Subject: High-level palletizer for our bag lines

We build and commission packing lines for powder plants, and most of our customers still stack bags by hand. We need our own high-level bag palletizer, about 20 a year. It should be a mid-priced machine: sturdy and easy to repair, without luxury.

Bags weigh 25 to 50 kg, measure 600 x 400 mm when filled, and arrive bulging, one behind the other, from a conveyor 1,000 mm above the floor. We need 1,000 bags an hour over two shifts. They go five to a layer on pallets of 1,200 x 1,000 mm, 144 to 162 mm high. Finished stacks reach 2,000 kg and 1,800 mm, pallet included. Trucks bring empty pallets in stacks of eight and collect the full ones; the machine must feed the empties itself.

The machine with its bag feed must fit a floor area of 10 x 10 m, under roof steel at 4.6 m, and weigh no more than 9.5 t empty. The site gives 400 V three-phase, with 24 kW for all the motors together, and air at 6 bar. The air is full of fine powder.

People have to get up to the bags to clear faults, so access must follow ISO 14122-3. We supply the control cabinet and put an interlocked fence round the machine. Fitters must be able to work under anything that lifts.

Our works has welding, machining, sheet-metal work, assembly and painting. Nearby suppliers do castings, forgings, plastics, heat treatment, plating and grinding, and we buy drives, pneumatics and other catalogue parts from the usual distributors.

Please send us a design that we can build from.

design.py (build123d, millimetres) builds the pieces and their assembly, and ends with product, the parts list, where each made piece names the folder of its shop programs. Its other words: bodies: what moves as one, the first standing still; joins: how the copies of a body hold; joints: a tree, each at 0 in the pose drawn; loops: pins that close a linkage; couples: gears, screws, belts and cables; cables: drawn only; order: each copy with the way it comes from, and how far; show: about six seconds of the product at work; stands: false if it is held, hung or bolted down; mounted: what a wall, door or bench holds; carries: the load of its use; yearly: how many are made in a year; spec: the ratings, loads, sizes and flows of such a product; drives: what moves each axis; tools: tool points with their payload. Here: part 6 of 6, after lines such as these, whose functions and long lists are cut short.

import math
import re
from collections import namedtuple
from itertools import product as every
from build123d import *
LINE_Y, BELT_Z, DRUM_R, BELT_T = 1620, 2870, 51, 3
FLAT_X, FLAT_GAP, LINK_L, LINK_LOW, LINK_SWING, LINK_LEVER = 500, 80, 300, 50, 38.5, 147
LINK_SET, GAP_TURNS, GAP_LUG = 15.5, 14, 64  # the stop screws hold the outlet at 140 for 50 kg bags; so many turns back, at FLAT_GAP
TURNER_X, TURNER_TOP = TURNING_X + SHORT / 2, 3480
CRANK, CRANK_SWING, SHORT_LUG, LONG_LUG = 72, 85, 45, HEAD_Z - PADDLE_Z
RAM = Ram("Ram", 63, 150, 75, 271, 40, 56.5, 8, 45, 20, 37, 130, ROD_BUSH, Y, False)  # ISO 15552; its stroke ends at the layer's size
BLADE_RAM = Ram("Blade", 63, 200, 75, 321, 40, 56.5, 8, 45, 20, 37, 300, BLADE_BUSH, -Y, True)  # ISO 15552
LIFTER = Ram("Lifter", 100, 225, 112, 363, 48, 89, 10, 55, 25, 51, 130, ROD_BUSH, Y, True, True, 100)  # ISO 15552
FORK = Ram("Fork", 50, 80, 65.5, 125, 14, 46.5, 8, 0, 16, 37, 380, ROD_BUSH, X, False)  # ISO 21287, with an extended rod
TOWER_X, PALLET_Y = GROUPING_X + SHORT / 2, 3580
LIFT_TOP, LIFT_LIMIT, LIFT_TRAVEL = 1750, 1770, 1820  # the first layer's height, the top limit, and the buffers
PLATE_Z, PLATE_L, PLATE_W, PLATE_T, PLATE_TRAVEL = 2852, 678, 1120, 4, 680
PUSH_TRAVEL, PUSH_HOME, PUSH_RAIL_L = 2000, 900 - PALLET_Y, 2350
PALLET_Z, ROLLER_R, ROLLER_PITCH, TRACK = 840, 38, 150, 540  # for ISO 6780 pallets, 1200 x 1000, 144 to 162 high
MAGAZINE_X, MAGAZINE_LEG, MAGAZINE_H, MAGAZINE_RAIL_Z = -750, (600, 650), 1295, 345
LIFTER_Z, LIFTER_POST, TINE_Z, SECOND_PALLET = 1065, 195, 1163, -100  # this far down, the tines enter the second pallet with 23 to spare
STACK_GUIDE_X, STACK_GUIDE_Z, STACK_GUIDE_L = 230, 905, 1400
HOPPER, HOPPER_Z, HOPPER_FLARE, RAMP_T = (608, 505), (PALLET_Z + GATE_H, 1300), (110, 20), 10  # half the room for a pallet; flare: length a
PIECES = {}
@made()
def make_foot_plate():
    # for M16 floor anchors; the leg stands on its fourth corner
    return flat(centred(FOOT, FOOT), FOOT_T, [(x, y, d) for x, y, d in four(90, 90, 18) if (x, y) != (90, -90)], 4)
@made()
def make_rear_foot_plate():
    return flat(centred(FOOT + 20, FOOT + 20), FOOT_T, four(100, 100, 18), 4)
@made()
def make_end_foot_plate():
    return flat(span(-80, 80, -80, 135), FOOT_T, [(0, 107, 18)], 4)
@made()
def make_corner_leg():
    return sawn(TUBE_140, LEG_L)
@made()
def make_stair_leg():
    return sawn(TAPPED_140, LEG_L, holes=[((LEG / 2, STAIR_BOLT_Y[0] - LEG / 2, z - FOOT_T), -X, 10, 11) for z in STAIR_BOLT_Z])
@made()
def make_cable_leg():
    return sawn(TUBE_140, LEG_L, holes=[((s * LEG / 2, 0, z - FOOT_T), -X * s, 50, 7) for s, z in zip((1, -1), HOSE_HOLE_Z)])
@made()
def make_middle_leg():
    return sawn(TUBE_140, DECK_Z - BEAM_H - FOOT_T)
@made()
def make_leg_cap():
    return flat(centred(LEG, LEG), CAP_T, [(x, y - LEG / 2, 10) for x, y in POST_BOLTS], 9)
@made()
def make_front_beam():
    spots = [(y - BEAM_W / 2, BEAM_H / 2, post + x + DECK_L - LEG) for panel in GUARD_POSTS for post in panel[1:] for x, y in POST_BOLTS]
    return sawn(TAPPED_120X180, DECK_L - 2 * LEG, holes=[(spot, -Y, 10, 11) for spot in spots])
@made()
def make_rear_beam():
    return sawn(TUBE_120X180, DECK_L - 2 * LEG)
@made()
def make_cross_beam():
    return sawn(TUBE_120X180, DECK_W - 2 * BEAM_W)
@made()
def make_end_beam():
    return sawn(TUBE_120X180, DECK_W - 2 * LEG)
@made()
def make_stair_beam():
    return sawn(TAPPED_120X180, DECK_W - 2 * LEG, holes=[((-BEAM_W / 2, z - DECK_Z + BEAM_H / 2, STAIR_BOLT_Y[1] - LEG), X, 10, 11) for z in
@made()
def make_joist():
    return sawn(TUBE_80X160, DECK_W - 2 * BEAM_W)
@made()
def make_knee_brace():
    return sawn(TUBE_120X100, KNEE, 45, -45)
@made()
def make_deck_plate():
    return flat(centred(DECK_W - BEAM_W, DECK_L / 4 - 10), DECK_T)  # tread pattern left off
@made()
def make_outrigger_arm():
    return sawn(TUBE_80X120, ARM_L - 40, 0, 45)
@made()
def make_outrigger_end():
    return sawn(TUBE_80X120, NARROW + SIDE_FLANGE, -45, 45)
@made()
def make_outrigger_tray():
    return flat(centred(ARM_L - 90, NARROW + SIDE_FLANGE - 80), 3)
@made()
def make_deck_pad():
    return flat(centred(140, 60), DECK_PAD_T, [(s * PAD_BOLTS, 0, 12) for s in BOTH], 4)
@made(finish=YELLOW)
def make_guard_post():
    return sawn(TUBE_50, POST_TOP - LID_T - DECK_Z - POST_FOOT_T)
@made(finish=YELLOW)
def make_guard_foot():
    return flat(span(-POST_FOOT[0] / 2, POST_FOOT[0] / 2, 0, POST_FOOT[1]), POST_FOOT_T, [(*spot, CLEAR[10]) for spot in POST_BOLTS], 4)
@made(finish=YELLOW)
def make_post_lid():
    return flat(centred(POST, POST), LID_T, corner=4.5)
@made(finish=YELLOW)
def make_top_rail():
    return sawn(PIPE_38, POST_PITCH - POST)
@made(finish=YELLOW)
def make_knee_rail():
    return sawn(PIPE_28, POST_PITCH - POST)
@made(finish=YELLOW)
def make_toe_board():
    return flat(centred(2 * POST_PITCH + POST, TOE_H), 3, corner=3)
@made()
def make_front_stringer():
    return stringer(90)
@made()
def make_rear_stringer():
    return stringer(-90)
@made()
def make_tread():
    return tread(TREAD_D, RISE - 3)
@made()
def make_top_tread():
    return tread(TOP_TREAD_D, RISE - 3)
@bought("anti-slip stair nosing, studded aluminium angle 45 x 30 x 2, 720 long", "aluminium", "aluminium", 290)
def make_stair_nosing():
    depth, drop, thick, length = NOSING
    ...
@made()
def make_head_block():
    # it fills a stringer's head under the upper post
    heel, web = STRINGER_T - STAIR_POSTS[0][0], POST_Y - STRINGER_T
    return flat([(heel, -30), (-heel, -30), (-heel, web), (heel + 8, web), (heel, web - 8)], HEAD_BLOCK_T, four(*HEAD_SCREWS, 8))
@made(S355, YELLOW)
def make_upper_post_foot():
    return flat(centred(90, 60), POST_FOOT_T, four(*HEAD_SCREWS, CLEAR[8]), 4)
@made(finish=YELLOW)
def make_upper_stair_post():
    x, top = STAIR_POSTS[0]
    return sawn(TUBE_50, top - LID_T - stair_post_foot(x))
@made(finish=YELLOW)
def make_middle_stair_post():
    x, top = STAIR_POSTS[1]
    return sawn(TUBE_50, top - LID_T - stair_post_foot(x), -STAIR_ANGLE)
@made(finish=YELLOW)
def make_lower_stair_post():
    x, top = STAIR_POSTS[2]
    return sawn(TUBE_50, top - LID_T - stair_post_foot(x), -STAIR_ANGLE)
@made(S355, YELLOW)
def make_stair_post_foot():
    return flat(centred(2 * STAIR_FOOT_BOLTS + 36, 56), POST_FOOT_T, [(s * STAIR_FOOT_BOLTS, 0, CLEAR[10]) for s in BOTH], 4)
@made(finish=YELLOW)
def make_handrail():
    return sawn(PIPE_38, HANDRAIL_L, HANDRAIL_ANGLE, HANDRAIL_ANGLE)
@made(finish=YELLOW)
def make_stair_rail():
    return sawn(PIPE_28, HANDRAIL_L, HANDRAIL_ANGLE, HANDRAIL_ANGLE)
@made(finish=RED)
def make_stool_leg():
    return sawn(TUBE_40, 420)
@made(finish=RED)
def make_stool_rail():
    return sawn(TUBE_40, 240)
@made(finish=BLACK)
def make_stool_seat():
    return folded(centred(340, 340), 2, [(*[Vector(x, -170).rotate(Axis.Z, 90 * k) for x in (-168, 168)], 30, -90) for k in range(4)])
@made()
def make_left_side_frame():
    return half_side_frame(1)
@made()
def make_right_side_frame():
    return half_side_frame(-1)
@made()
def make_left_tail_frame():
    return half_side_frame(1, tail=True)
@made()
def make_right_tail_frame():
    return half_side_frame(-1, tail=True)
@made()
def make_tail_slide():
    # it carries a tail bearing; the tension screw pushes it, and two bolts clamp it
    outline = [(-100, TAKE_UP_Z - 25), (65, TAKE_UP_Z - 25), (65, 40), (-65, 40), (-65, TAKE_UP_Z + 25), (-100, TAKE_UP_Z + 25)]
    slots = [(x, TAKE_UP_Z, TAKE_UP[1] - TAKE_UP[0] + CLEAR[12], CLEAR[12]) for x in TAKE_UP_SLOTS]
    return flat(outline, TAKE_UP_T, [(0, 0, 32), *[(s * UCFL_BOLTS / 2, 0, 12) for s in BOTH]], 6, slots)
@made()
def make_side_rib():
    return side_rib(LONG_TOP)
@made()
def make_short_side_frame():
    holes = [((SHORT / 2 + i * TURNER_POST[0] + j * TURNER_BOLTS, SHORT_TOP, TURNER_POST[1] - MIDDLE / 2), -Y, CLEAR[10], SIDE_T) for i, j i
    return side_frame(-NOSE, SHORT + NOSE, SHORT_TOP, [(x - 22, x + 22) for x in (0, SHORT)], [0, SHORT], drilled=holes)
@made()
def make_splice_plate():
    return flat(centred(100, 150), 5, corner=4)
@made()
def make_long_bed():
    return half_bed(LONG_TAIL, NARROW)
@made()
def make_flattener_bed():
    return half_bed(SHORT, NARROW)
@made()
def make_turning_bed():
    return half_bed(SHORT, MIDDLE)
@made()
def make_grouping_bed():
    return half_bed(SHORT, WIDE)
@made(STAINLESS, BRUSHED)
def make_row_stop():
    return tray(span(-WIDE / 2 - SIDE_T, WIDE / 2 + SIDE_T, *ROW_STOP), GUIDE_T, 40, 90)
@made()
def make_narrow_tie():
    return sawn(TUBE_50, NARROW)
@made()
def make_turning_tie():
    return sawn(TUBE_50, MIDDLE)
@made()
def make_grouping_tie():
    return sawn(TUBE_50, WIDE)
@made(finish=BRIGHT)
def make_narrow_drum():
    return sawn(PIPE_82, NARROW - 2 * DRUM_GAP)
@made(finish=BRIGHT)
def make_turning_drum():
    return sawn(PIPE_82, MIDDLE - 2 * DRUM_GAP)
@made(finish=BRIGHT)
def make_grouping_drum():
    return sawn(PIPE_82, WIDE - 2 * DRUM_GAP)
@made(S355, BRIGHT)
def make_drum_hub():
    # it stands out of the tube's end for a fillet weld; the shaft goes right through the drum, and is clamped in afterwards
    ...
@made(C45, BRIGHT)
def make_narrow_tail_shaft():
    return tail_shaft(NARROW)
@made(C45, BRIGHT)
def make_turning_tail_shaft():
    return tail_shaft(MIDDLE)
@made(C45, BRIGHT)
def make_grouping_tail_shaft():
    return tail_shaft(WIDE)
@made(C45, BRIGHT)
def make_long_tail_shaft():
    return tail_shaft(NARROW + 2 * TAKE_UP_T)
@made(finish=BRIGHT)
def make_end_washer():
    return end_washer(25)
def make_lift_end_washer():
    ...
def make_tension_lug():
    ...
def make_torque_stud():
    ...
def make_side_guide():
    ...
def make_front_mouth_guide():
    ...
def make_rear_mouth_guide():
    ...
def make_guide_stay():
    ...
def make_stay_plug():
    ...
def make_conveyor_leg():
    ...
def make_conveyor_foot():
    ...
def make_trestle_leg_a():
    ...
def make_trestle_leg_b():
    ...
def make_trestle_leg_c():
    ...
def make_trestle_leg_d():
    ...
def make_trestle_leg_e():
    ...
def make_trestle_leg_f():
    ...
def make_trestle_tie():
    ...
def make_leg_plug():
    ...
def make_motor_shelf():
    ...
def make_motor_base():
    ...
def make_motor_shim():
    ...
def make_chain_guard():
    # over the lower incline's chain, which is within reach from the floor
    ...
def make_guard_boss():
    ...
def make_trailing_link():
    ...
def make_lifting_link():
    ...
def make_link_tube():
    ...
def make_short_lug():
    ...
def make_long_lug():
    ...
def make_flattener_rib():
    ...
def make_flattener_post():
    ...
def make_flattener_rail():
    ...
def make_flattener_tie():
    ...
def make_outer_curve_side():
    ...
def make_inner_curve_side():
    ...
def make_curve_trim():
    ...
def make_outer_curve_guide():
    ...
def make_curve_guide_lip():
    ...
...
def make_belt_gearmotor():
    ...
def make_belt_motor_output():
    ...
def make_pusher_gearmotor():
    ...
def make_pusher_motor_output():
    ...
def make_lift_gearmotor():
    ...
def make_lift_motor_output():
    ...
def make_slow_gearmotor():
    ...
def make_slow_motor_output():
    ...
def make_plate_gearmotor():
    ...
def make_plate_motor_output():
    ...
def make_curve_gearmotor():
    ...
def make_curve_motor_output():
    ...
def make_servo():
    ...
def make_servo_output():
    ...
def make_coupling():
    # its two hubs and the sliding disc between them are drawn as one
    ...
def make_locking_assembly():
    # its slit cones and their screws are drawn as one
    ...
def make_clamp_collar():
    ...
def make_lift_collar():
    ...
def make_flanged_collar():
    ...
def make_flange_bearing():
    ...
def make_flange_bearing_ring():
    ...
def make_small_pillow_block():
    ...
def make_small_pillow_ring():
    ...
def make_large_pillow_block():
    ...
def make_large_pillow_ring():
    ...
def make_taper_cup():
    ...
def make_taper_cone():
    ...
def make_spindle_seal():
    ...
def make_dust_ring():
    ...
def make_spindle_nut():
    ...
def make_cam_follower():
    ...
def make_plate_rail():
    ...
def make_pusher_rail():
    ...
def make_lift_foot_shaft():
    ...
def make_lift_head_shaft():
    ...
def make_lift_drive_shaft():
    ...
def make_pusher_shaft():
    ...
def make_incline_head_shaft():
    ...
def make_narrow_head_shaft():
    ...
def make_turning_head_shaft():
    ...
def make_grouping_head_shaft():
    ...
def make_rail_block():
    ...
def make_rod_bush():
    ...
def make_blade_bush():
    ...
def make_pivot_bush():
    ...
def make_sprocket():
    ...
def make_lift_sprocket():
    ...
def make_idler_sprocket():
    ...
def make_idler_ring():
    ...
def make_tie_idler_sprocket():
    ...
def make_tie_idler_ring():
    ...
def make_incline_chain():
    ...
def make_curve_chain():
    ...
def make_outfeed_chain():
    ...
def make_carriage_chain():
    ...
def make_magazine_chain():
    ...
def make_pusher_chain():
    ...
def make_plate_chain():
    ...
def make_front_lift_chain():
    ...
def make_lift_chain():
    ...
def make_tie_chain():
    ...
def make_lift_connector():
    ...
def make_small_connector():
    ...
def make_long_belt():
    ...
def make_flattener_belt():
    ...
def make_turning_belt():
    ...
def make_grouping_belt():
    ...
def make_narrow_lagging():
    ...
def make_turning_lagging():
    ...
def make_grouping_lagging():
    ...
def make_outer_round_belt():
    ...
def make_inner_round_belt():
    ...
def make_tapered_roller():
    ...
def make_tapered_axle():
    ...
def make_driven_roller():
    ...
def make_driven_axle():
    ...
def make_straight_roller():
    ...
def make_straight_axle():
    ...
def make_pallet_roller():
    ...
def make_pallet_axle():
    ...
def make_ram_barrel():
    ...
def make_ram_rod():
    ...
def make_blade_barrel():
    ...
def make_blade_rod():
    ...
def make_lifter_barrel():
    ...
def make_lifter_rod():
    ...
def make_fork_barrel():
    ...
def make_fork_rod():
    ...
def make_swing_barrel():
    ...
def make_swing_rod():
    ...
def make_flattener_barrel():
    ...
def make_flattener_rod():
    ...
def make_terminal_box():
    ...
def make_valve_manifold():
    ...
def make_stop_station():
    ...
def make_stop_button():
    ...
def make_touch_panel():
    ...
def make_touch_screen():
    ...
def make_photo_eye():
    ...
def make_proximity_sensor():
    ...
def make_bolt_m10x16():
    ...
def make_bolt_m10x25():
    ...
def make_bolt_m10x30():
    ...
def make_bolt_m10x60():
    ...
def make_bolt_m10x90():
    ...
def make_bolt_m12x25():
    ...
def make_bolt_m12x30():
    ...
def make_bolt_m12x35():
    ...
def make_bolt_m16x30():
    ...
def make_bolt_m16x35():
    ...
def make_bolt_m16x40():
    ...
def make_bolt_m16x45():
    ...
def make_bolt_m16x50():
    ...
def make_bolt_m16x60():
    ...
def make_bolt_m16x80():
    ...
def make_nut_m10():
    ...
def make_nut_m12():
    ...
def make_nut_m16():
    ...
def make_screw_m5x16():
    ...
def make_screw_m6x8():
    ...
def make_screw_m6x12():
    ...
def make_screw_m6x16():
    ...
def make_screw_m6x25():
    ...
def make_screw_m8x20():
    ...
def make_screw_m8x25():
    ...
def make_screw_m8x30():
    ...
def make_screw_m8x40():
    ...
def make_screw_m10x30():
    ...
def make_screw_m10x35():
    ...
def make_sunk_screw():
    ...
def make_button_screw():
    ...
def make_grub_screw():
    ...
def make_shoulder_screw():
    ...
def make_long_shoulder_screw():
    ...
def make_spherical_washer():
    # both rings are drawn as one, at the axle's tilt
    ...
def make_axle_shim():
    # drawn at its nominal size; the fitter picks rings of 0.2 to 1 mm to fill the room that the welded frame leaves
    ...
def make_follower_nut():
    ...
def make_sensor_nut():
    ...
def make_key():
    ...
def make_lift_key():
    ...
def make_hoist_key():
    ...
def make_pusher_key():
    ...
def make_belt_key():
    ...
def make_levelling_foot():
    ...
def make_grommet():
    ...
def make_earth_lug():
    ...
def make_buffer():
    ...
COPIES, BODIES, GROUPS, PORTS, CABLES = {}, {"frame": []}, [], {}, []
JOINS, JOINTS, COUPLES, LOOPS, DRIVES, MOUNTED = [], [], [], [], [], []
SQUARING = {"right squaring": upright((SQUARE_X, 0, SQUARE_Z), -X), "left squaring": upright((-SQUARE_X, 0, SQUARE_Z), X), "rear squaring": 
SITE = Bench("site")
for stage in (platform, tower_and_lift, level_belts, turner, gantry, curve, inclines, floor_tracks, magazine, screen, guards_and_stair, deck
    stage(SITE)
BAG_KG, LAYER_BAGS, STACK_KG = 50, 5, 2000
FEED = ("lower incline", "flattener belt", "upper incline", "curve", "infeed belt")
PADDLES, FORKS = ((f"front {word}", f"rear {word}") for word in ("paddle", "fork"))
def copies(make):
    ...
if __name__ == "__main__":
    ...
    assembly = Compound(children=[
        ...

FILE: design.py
        *copies(make_lift_end_washer),  # Lift end washer
        *copies(make_tension_lug),  # Tension lug
        *copies(make_torque_stud),  # Torque stud
        *copies(make_side_guide),  # Side guide
        *copies(make_front_mouth_guide),  # Front mouth guide
        *copies(make_rear_mouth_guide),  # Rear mouth guide
        *copies(make_guide_stay),  # Guide stay
        *copies(make_stay_plug),  # Stay plug
        *copies(make_conveyor_leg),  # Conveyor leg
        *copies(make_conveyor_foot),  # Conveyor foot
        *copies(make_trestle_leg_a),  # Trestle leg a
        *copies(make_trestle_leg_b),  # Trestle leg b
        *copies(make_trestle_leg_c),  # Trestle leg c
        *copies(make_trestle_leg_d),  # Trestle leg d
        *copies(make_trestle_leg_e),  # Trestle leg e
        *copies(make_trestle_leg_f),  # Trestle leg f
        *copies(make_trestle_tie),  # Trestle tie
        *copies(make_leg_plug),  # Leg plug
        *copies(make_motor_shelf),  # Motor shelf
        *copies(make_motor_base),  # Motor base
        *copies(make_motor_shim),  # Motor shim
        *copies(make_chain_guard),  # Chain guard
        *copies(make_guard_boss),  # Guard boss
        *copies(make_trailing_link),  # Trailing link
        *copies(make_lifting_link),  # Lifting link
        *copies(make_link_tube),  # Link tube
        *copies(make_short_lug),  # Short lug
        *copies(make_long_lug),  # Long lug

        *copies(make_flattener_rib),  # Flattener rib
        *copies(make_flattener_post),  # Flattener post
        *copies(make_flattener_rail),  # Flattener rail
        *copies(make_flattener_tie),  # Flattener tie
        *copies(make_outer_curve_side),  # Outer curve side
        *copies(make_inner_curve_side),  # Inner curve side
        *copies(make_curve_trim),  # Curve trim
        *copies(make_outer_curve_guide),  # Outer curve guide
        *copies(make_curve_guide_lip),  # Curve guide lip
        *copies(make_inner_curve_guide),  # Inner curve guide
        *copies(make_curve_guide_stay),  # Curve guide stay
        *copies(make_stay_rod),  # Stay rod
        *copies(make_transfer_plate),  # Transfer plate
        *copies(make_curve_leg),  # Curve leg
        *copies(make_outer_curve_tie),  # Outer curve tie
        *copies(make_inner_curve_tie),  # Inner curve tie
        *copies(make_curve_rung),  # Curve rung
        *copies(make_motor_riser),  # Motor riser
        *copies(make_turner_foot),  # Turner foot
        *copies(make_turner_post),  # Turner post
        *copies(make_tube_lid),  # Tube lid
        *copies(make_turner_beam),  # Turner beam
        *copies(make_turner_rail),  # Turner rail
        *copies(make_turner_knee),  # Turner knee
        *copies(make_turner_table),  # Turner table
        *copies(make_servo_pillar),  # Servo pillar
        *copies(make_servo_plate),  # Servo plate
        *copies(make_spindle_housing),  # Spindle housing
        *copies(make_spindle),  # Spindle
        *copies(make_turner_head),  # Turner head
        *copies(make_paddle),  # Paddle
        *copies(make_paddle_arm),  # Paddle arm
        *copies(make_paddle_crank),  # Paddle crank
        *copies(make_ram_mount),  # Ram mount
        *copies(make_blade_mount),  # Blade mount
        *copies(make_lifter_mount),  # Lifter mount
        *copies(make_fork_mount),  # Fork mount
        *copies(make_guide_rod),  # Guide rod
        *copies(make_tine),  # Tine
        *copies(make_blade_guide_rod),  # Blade guide rod
        *copies(make_yoke),  # Yoke
        *copies(make_fork_yoke),  # Fork yoke
        *copies(make_blade_yoke),  # Blade yoke
        *copies(make_squaring_plate),  # Squaring plate
        *copies(make_plate_rail_seat),  # Plate rail seat
        *copies(make_pusher_rail_seat),  # Pusher rail seat
        *copies(make_tower_post),  # Tower post
        *copies(make_cable_post),  # Cable post
        *copies(make_cable_duct),  # Cable duct
        *copies(make_lock_pin),  # Lock pin
        *copies(make_lock_collar),  # Lock collar
        *copies(make_pin_rack),  # Pin rack
        *copies(make_tower_foot),  # Tower foot
        *copies(make_tower_cap),  # Tower cap
        *copies(make_tower_beam),  # Tower beam
        *copies(make_cable_beam),  # Cable beam
        *copies(make_tower_sill),  # Tower sill
        *copies(make_sill_flange),  # Sill flange
        *copies(make_plate_rail_beam),  # Plate rail beam
        *copies(make_lift_bearing_pad),  # Lift bearing pad
        *copies(make_lift_bearing_shim),  # Lift bearing shim
        *copies(make_foot_slide_base),  # Foot slide base
        *copies(make_foot_slide),  # Foot slide
        *copies(make_tie_bearer),  # Tie bearer
        *copies(make_tie_idler_plate),  # Tie idler plate
        *copies(make_lift_torque_pad),  # Lift torque pad
        *copies(make_lift_guide_bar),  # Lift guide bar
        *copies(make_weight_guide_bar),  # Weight guide bar
        *copies(make_buffer_post),  # Buffer post
        *copies(make_buffer_bracket),  # Buffer bracket
        *copies(make_buffer_foot),  # Buffer foot
        *copies(make_buffer_lug),  # Buffer lug
        *copies(make_lift_stop),  # Lift stop
        *copies(make_striker_pad),  # Striker pad
        *copies(make_limit_bracket),  # Limit bracket
        *copies(make_carriage_beam),  # Carriage beam
        *copies(make_carriage_tie),  # Carriage tie
        *copies(make_tow_arm),  # Tow arm
        *copies(make_tow_plate),  # Tow plate
        *copies(make_carriage_end),  # Carriage end
        *copies(make_follower_web),  # Follower web
        *copies(make_follower_plate),  # Follower plate
        *copies(make_front_lift_anchor),  # Front lift anchor
        *copies(make_rear_lift_anchor),  # Rear lift anchor
        *copies(make_anchor_rib),  # Anchor rib
        *copies(make_weight_slab),  # Weight slab
        *copies(make_half_weight_slab),  # Half weight slab
        *copies(make_weight_carrier),  # Weight carrier
        *copies(make_weight_shoe),  # Weight shoe
        *copies(make_dead_plate),  # Dead plate
        *copies(make_dead_plate_bearer),  # Dead plate bearer
        *copies(make_sliding_plate),  # Sliding plate
        *copies(make_plate_rib),  # Plate rib
        *copies(make_plate_skin),  # Plate skin
        *copies(make_plate_skid),  # Plate skid
        *copies(make_shut_lug),  # Shut lug
        *copies(make_upper_chain_finger),  # Upper chain finger
        *copies(make_lower_chain_finger),  # Lower chain finger
        *copies(make_idler_lug),  # Idler lug
        *copies(make_gantry_beam),  # Gantry beam
        *copies(make_gantry_tie),  # Gantry tie
        *copies(make_gantry_lid),  # Gantry lid
        *copies(make_gantry_post),  # Gantry post
        *copies(make_gantry_foot),  # Gantry foot
        *copies(make_gantry_pad),  # Gantry pad
        *copies(make_gantry_capital),  # Gantry capital
        *copies(make_gantry_flange),  # Gantry flange
        *copies(make_pusher_bearing_pad),  # Pusher bearing pad
        *copies(make_pusher_guard),  # Pusher guard
        *copies(make_pusher_guard_boss),  # Pusher guard boss
        *copies(make_guard_cheek),  # Guard cheek
        *copies(make_guard_end),  # Guard end
        *copies(make_panel_shield),  # Panel shield
        *copies(make_drag_tray),  # Drag tray
        *copies(make_pusher_beam),  # Pusher beam
        *copies(make_pusher_rib),  # Pusher rib
        *copies(make_pusher_lid),  # Pusher lid
        *copies(make_pusher_skid),  # Pusher skid
        *copies(make_pusher_finger),  # Pusher finger
        *copies(make_pusher_blade),  # Pusher blade
        *copies(make_blade_rib),  # Blade rib
        *copies(make_outfeed_side),  # Outfeed side
        *copies(make_carriage_side),  # Carriage side
        *copies(make_magazine_side),  # Magazine side
        *copies(make_outfeed_kerb),  # Outfeed kerb
        *copies(make_carriage_kerb),  # Carriage kerb
        *copies(make_magazine_kerb),  # Magazine kerb
        *copies(make_pallet_stop),  # Pallet stop
        *copies(make_snub_plate),  # Snub plate
        *copies(make_carriage_cover),  # Carriage cover
        *copies(make_magazine_cover),  # Magazine cover
        *copies(make_cover_boss),  # Cover boss
        *copies(make_track_leg),  # Track leg
        *copies(make_track_stub),  # Track stub
        *copies(make_track_tie),  # Track tie
        *copies(make_stack_guide),  # Stack guide
        *copies(make_stack_guide_lid),  # Stack guide lid
        *copies(make_hopper_wall),  # Hopper wall
        *copies(make_hopper_ramp),  # Hopper ramp
        *copies(make_guide_bearer),  # Guide bearer
        *copies(make_magazine_leg),  # Magazine leg
        *copies(make_magazine_foot),  # Magazine foot
        *copies(make_magazine_lid),  # Magazine lid
        *copies(make_magazine_rail),  # Magazine rail
        *copies(make_magazine_tie),  # Magazine tie
        *copies(make_lifter_post),  # Lifter post
        *copies(make_lifter_hanger),  # Lifter hanger
        *copies(make_lifter_tie),  # Lifter tie
        *copies(make_screen_post),  # Screen post
        *copies(make_screen_rail),  # Screen rail
        *copies(make_screen_sheet),  # Screen sheet
        *copies(make_screen_arm),  # Screen arm
        *copies(make_screen_return),  # Screen return
        *copies(make_box_plate),  # Box plate
        *copies(make_valve_plate),  # Valve plate
        *copies(make_panel_bracket),  # Panel bracket
        *copies(make_stop_bracket),  # Stop bracket
        *copies(make_sensor_bracket),  # Sensor bracket
        *copies(make_belt_gearmotor),  # Belt gearmotor
        *copies(make_belt_motor_output),  # Belt motor output
        *copies(make_pusher_gearmotor),  # Pusher gearmotor
        *copies(make_pusher_motor_output),  # Pusher motor output
        *copies(make_lift_gearmotor),  # Lift gearmotor
        *copies(make_lift_motor_output),  # Lift motor output
        *copies(make_slow_gearmotor),  # Slow gearmotor
        *copies(make_slow_motor_output),  # Slow motor output
        *copies(make_plate_gearmotor),  # Plate gearmotor
        *copies(make_plate_motor_output),  # Plate motor output
        *copies(make_curve_gearmotor),  # Curve gearmotor
        *copies(make_curve_motor_output),  # Curve motor output
        *copies(make_servo),  # Servo
        *copies(make_servo_output),  # Servo output
        *copies(make_coupling),  # Coupling
        *copies(make_locking_assembly),  # Locking assembly
        *copies(make_clamp_collar),  # Clamp collar
        *copies(make_lift_collar),  # Lift collar
        *copies(make_flanged_collar),  # Flanged collar
        *copies(make_flange_bearing),  # Flange bearing
        *copies(make_flange_bearing_ring),  # Flange bearing ring
        *copies(make_small_pillow_block),  # Small pillow block
        *copies(make_small_pillow_ring),  # Small pillow ring
        *copies(make_large_pillow_block),  # Large pillow block
        *copies(make_large_pillow_ring),  # Large pillow ring
        *copies(make_taper_cup),  # Taper cup
        *copies(make_taper_cone),  # Taper cone
        *copies(make_spindle_seal),  # Spindle seal
        *copies(make_dust_ring),  # Dust ring
        *copies(make_spindle_nut),  # Spindle nut
        *copies(make_cam_follower),  # Cam follower
        *copies(make_plate_rail),  # Plate rail
        *copies(make_pusher_rail),  # Pusher rail
        *copies(make_lift_foot_shaft),  # Lift foot shaft
        *copies(make_lift_head_shaft),  # Lift head shaft
        *copies(make_lift_drive_shaft),  # Lift drive shaft
        *copies(make_pusher_shaft),  # Pusher shaft
        *copies(make_incline_head_shaft),  # Incline head shaft
        *copies(make_narrow_head_shaft),  # Narrow head shaft
        *copies(make_turning_head_shaft),  # Turning head shaft
        *copies(make_grouping_head_shaft),  # Grouping head shaft
        *copies(make_rail_block),  # Rail block
        *copies(make_rod_bush),  # Rod bush
        *copies(make_blade_bush),  # Blade bush
        *copies(make_pivot_bush),  # Pivot bush
        *copies(make_sprocket),  # Sprocket
        *copies(make_lift_sprocket),  # Lift sprocket
        *copies(make_idler_sprocket),  # Idler sprocket
        *copies(make_idler_ring),  # Idler ring
        *copies(make_tie_idler_sprocket),  # Tie idler sprocket
        *copies(make_tie_idler_ring),  # Tie idler ring
        *copies(make_incline_chain),  # Incline chain
        *copies(make_curve_chain),  # Curve chain
        *copies(make_outfeed_chain),  # Outfeed chain
        *copies(make_carriage_chain),  # Carriage chain
        *copies(make_magazine_chain),  # Magazine chain
        *copies(make_pusher_chain),  # Pusher chain
        *copies(make_plate_chain),  # Plate chain
        *copies(make_front_lift_chain),  # Front lift chain
        *copies(make_lift_chain),  # Lift chain
        *copies(make_tie_chain),  # Tie chain
        *copies(make_lift_connector),  # Lift connector
        *copies(make_small_connector),  # Small connector
        *copies(make_long_belt),  # Long belt
        *copies(make_flattener_belt),  # Flattener belt
        *copies(make_turning_belt),  # Turning belt
        *copies(make_grouping_belt),  # Grouping belt
        *copies(make_narrow_lagging),  # Narrow lagging
        *copies(make_turning_lagging),  # Turning lagging
        *copies(make_grouping_lagging),  # Grouping lagging
        *copies(make_outer_round_belt),  # Outer round belt
        *copies(make_inner_round_belt),  # Inner round belt
        *copies(make_tapered_roller),  # Tapered roller
        *copies(make_tapered_axle),  # Tapered axle
        *copies(make_driven_roller),  # Driven roller
        *copies(make_driven_axle),  # Driven axle
        *copies(make_straight_roller),  # Straight roller
        *copies(make_straight_axle),  # Straight axle
        *copies(make_pallet_roller),  # Pallet roller
        *copies(make_pallet_axle),  # Pallet axle
        *copies(make_ram_barrel),  # Ram barrel
        *copies(make_ram_rod),  # Ram rod
        *copies(make_blade_barrel),  # Blade barrel
        *copies(make_blade_rod),  # Blade rod
        *copies(make_lifter_barrel),  # Lifter barrel
        *copies(make_lifter_rod),  # Lifter rod
        *copies(make_fork_barrel),  # Fork barrel
        *copies(make_fork_rod),  # Fork rod
        *copies(make_swing_barrel),  # Swing barrel
        *copies(make_swing_rod),  # Swing rod
        *copies(make_flattener_barrel),  # Flattener barrel
        *copies(make_flattener_rod),  # Flattener rod
        *copies(make_terminal_box),  # Terminal box
        *copies(make_valve_manifold),  # Valve manifold
        *copies(make_stop_station),  # Stop station
        *copies(make_stop_button),  # Stop button
        *copies(make_touch_panel),  # Touch panel
        *copies(make_touch_screen),  # Touch screen
        *copies(make_photo_eye),  # Photo eye
        *copies(make_proximity_sensor),  # Proximity sensor
        *copies(make_bolt_m10x16),  # Bolt M10x16
        *copies(make_bolt_m10x25),  # Bolt M10x25
        *copies(make_bolt_m10x30),  # Bolt M10x30
        *copies(make_bolt_m10x60),  # Bolt M10x60
        *copies(make_bolt_m10x90),  # Bolt M10x90
        *copies(make_bolt_m12x25),  # Bolt M12x25
        *copies(make_bolt_m12x30),  # Bolt M12x30
        *copies(make_bolt_m12x35),  # Bolt M12x35
        *copies(make_bolt_m16x30),  # Bolt M16x30
        *copies(make_bolt_m16x35),  # Bolt M16x35
        *copies(make_bolt_m16x40),  # Bolt M16x40
        *copies(make_bolt_m16x45),  # Bolt M16x45
        *copies(make_bolt_m16x50),  # Bolt M16x50
        *copies(make_bolt_m16x60),  # Bolt M16x60
        *copies(make_bolt_m16x80),  # Bolt M16x80
        *copies(make_nut_m10),  # Nut M10
        *copies(make_nut_m12),  # Nut M12
        *copies(make_nut_m16),  # Nut M16
        *copies(make_screw_m5x16),  # Screw M5x16
        *copies(make_screw_m6x8),  # Screw M6x8
        *copies(make_screw_m6x12),  # Screw M6x12
        *copies(make_screw_m6x16),  # Screw M6x16
        *copies(make_screw_m6x25),  # Screw M6x25
        *copies(make_screw_m8x20),  # Screw M8x20
        *copies(make_screw_m8x25),  # Screw M8x25
        *copies(make_screw_m8x30),  # Screw M8x30
        *copies(make_screw_m8x40),  # Screw M8x40
        *copies(make_screw_m10x30),  # Screw M10x30
        *copies(make_screw_m10x35),  # Screw M10x35
        *copies(make_sunk_screw),  # Sunk screw
        *copies(make_button_screw),  # Button screw
        *copies(make_grub_screw),  # Grub screw
        *copies(make_shoulder_screw),  # Shoulder screw
        *copies(make_long_shoulder_screw),  # Long shoulder screw
        *copies(make_spherical_washer),  # Spherical washer
        *copies(make_axle_shim),  # Axle shim
        *copies(make_follower_nut),  # Follower nut
        *copies(make_sensor_nut),  # Sensor nut
        *copies(make_key),  # Key
        *copies(make_lift_key),  # Lift key
        *copies(make_hoist_key),  # Hoist key
        *copies(make_pusher_key),  # Pusher key
        *copies(make_belt_key),  # Belt key
        *copies(make_levelling_foot),  # Levelling foot
        *copies(make_grommet),  # Grommet
        *copies(make_earth_lug),  # Earth lug
        *copies(make_buffer),  # Buffer
    ])

product = {
    "name": "High-level bag palletizer",
    "yearly": 20,
    "pieces": PIECES,
    "bodies": BODIES,
    "joins": JOINS,  # stainless is welded to mild steel with 309L filler
    "joints": JOINTS,
    "loops": LOOPS,
    "couples": COUPLES,
    "drives": DRIVES,
    "order": SITE.steps,  # every screw without a lock nut goes in with threadlocker
    "stands": False,
    "mounted": MOUNTED,  # on floor anchors, which are left out, as is the interlocked fence that the site puts round it

    # Supply, in the control cabinet (left out), whose cables end at the floor terminal box:
    #   400 V three-phase, 63 A, through the main switch and the safety contactor to the inverters
    #   24 V, 10 A, for sensors and panel;  safe 24 V, through the safety relay, for valves, dump valve and brake relays;  air, 6 bar, to the manifold's regulator
    #   each drive and each 24 V rail has its own breaker; earth runs in every motor cable, and a lead takes it on to the earth screw of each frame that carries a motor or a box
    # Between floor box and deck box: a screened cable for each of the nine upper motors; apart from them two encoder cables, Ethernet, the stop circuit, and two multicores, 25 x 0.25 mm2
    # Lift motor, 15 A: 11 kW inverter with braking resistor, 4 x 4 mm2 with a brake pair; its encoder: counter input, screened signal cable (floor box)
    #   the stack eye finds the load's top anew for each layer, and the inverter's torque limit ends the press against the plates
    # Plate, carriage, magazine and outfeed motors, 3.5 A each: 2.2 kW inverters and brake relays, 4 x 1.5 mm2 with a brake pair; the plates' encoder: counter input (floor box)
    # Pusher motor, 3.5 A: 2.2 kW inverter and brake relay, 4 x 1.5 mm2 with a brake pair; its encoder: counter input, signal cable (deck box)
    # Turner servo, 5.4 A, 11 A peak: servo drive with brake output, 4 x 1.5 mm2 with a brake pair; its encoder: signal cable (deck box)
    # Infeed, turning, grouping and flattener belts, 1.9 A; curve and both inclines, 3.5 A, with brakes: 2.2 kW inverters, 4 x 1.5 mm2 (deck box)
    # The flattener belt's inverter follows the lower incline's, so that both belts run at one speed
    # Two bag eyes, seven pallet eyes (two each on carriage and outfeed), two for a low magazine, stack eye, lift home, plates shut and open, pusher home and out,
    #   and both end switches of ten cylinders: PLC inputs, 4 x 0.34 mm2;  panel: 24 V and Ethernet
    # Both lifters' position transmitters: analogue inputs, 4 x 0.34 mm2. The 5/3 valve centres at the second pallet, the check valves hold the tines there,
    #   and the forks' valve is released only while both read within 10 mm of that height
    # The turner's drive is released only while both paddles' switches show them shut
    # A full pallet creeps on to the outfeed's stop before the lift rises, and the next one leaves the carriage only while the eye at that stop is clear
    # Lift home sets the encoder's count, and holds the lift to a creep from there down to the rollers' level
    # Lift top limit: a relay in the lift inverter's upward enable, so that the lift can still be run down;  both lock pins' rack sensors: relays in its main enable, 4 x 0.34 mm2
    # Four stop buttons (panel, incline, magazine, outfeed), two NC channels in series: safety relay, 4 x 0.5 mm2. It drops the contactor and the safe 24 V:
    #   the brakes close, the dump valve vents the air, and pilot check valves hold blade, paddles and lifter where they are; the flattener sinks onto its stop screws
    # The fence's gate lock, before the stair, and its light curtains at magazine and outfeed: two channels each on further inputs of the safety relay, with the same effect.
    #   The gate unlocks only at standstill, and its trapped key goes with whoever enters. Reset and start are on the cabinet, outside the fence;
    #   the deck's panel sets patterns and shows faults, and can start no drive or valve
    # Seven valves: PLC outputs on the safe 24 V, one multicore;  two 8 mm hoses a cylinder;  pusher and carriage are fed through drag chains
    "cables": CABLES,  # tied along the frames; ties, glands and push-in fittings are left out
    "tools": [
        {"on": "Turner head-1", "at": [TURNER_X, LINE_Y, BELT_Z + 80], "payload_kg": BAG_KG},
        {"on": "Carriage beam-1", "at": [TOWER_X, PALLET_Y, PALLET_Z], "payload_kg": STACK_KG},
    ],
    "carries": [
        {"on": ["Carriage side-1", "Carriage side-2"], "newtons": 10 * STACK_KG},
        {"on": ["Sliding plate-1", "Sliding plate-2"], "newtons": 10 * LAYER_BAGS * BAG_KG},
        {"on": ["Pusher blade-1"], "newtons": 1730, "way": [0, -1, 0]},
        {"on": ["Deck plate-2"], "newtons": 2000},
        {"on": ["Tread-4"], "newtons": 1500},
    ],
    "spec": {
        "grams": 8.3e6,
        "volts": 400,
        "watts": 24000,
        # a truck nudges a skewed stack against the top of one guide
        "loads": [{"on": "Stack guide-1", "newtons": 3000, "way": [0, -1, 0], "at": [MAGAZINE_X - STACK_GUIDE_X, PALLET_Y - HOPPER[1], STACK_GUIDE_Z + STACK_GUIDE_L]}],
    },
    "show": [
        {"move": {**dict.fromkeys(FEED, 600), "flattener belt": -600, "flattener gap": LINK_SWING - LINK_SET, "lifter": -LIFTER.stroke}, "seconds": 0.9},
        {"move": {**dict.fromkeys(FEED, 1000), "flattener belt": -1000, "turning belt": 500, **dict.fromkeys(FORKS, FORK.stroke), **dict.fromkeys(PADDLES, CRANK_SWING)}, "seconds": 0.6},
        {"move": {**dict.fromkeys(PADDLES, 0), "lifter": SECOND_PALLET, "flattener gap": 0}, "seconds": 0.6},
        {"move": {"turner": 90, **dict.fromkeys(FORKS, 0)}, "seconds": 0.5},
        {"move": {**dict.fromkeys(PADDLES, CRANK_SWING), "lifter": 0}, "seconds": 0.4},
        {"move": {"turning belt": 1100, "grouping belt": 600, "magazine track": 500, "carriage track": 500}, "seconds": 0.7},
        {"move": {"pusher": PUSH_TRAVEL, "lift": LIFT_TOP, **dict.fromkeys(PADDLES, 0)}, "seconds": 1.8},
        {"move": {**dict.fromkeys(SQUARING, RAM.stroke), "turner": 0}, "seconds": 0.5},
        {"move": {"plates": PLATE_TRAVEL}, "seconds": 0.9},
        {"move": {**dict.fromkeys(SQUARING, 0), "blade": -BLADE_RAM.stroke, "lift": LIFT_TOP - 200}, "seconds": 0.6},
        {"move": {"plates": 0, "pusher": 0, "lift": 0}, "seconds": 1.5},
        {"move": {"blade": 0, "carriage track": 1000, "outfeed track": 500}, "seconds": 0.7},
    ],
}
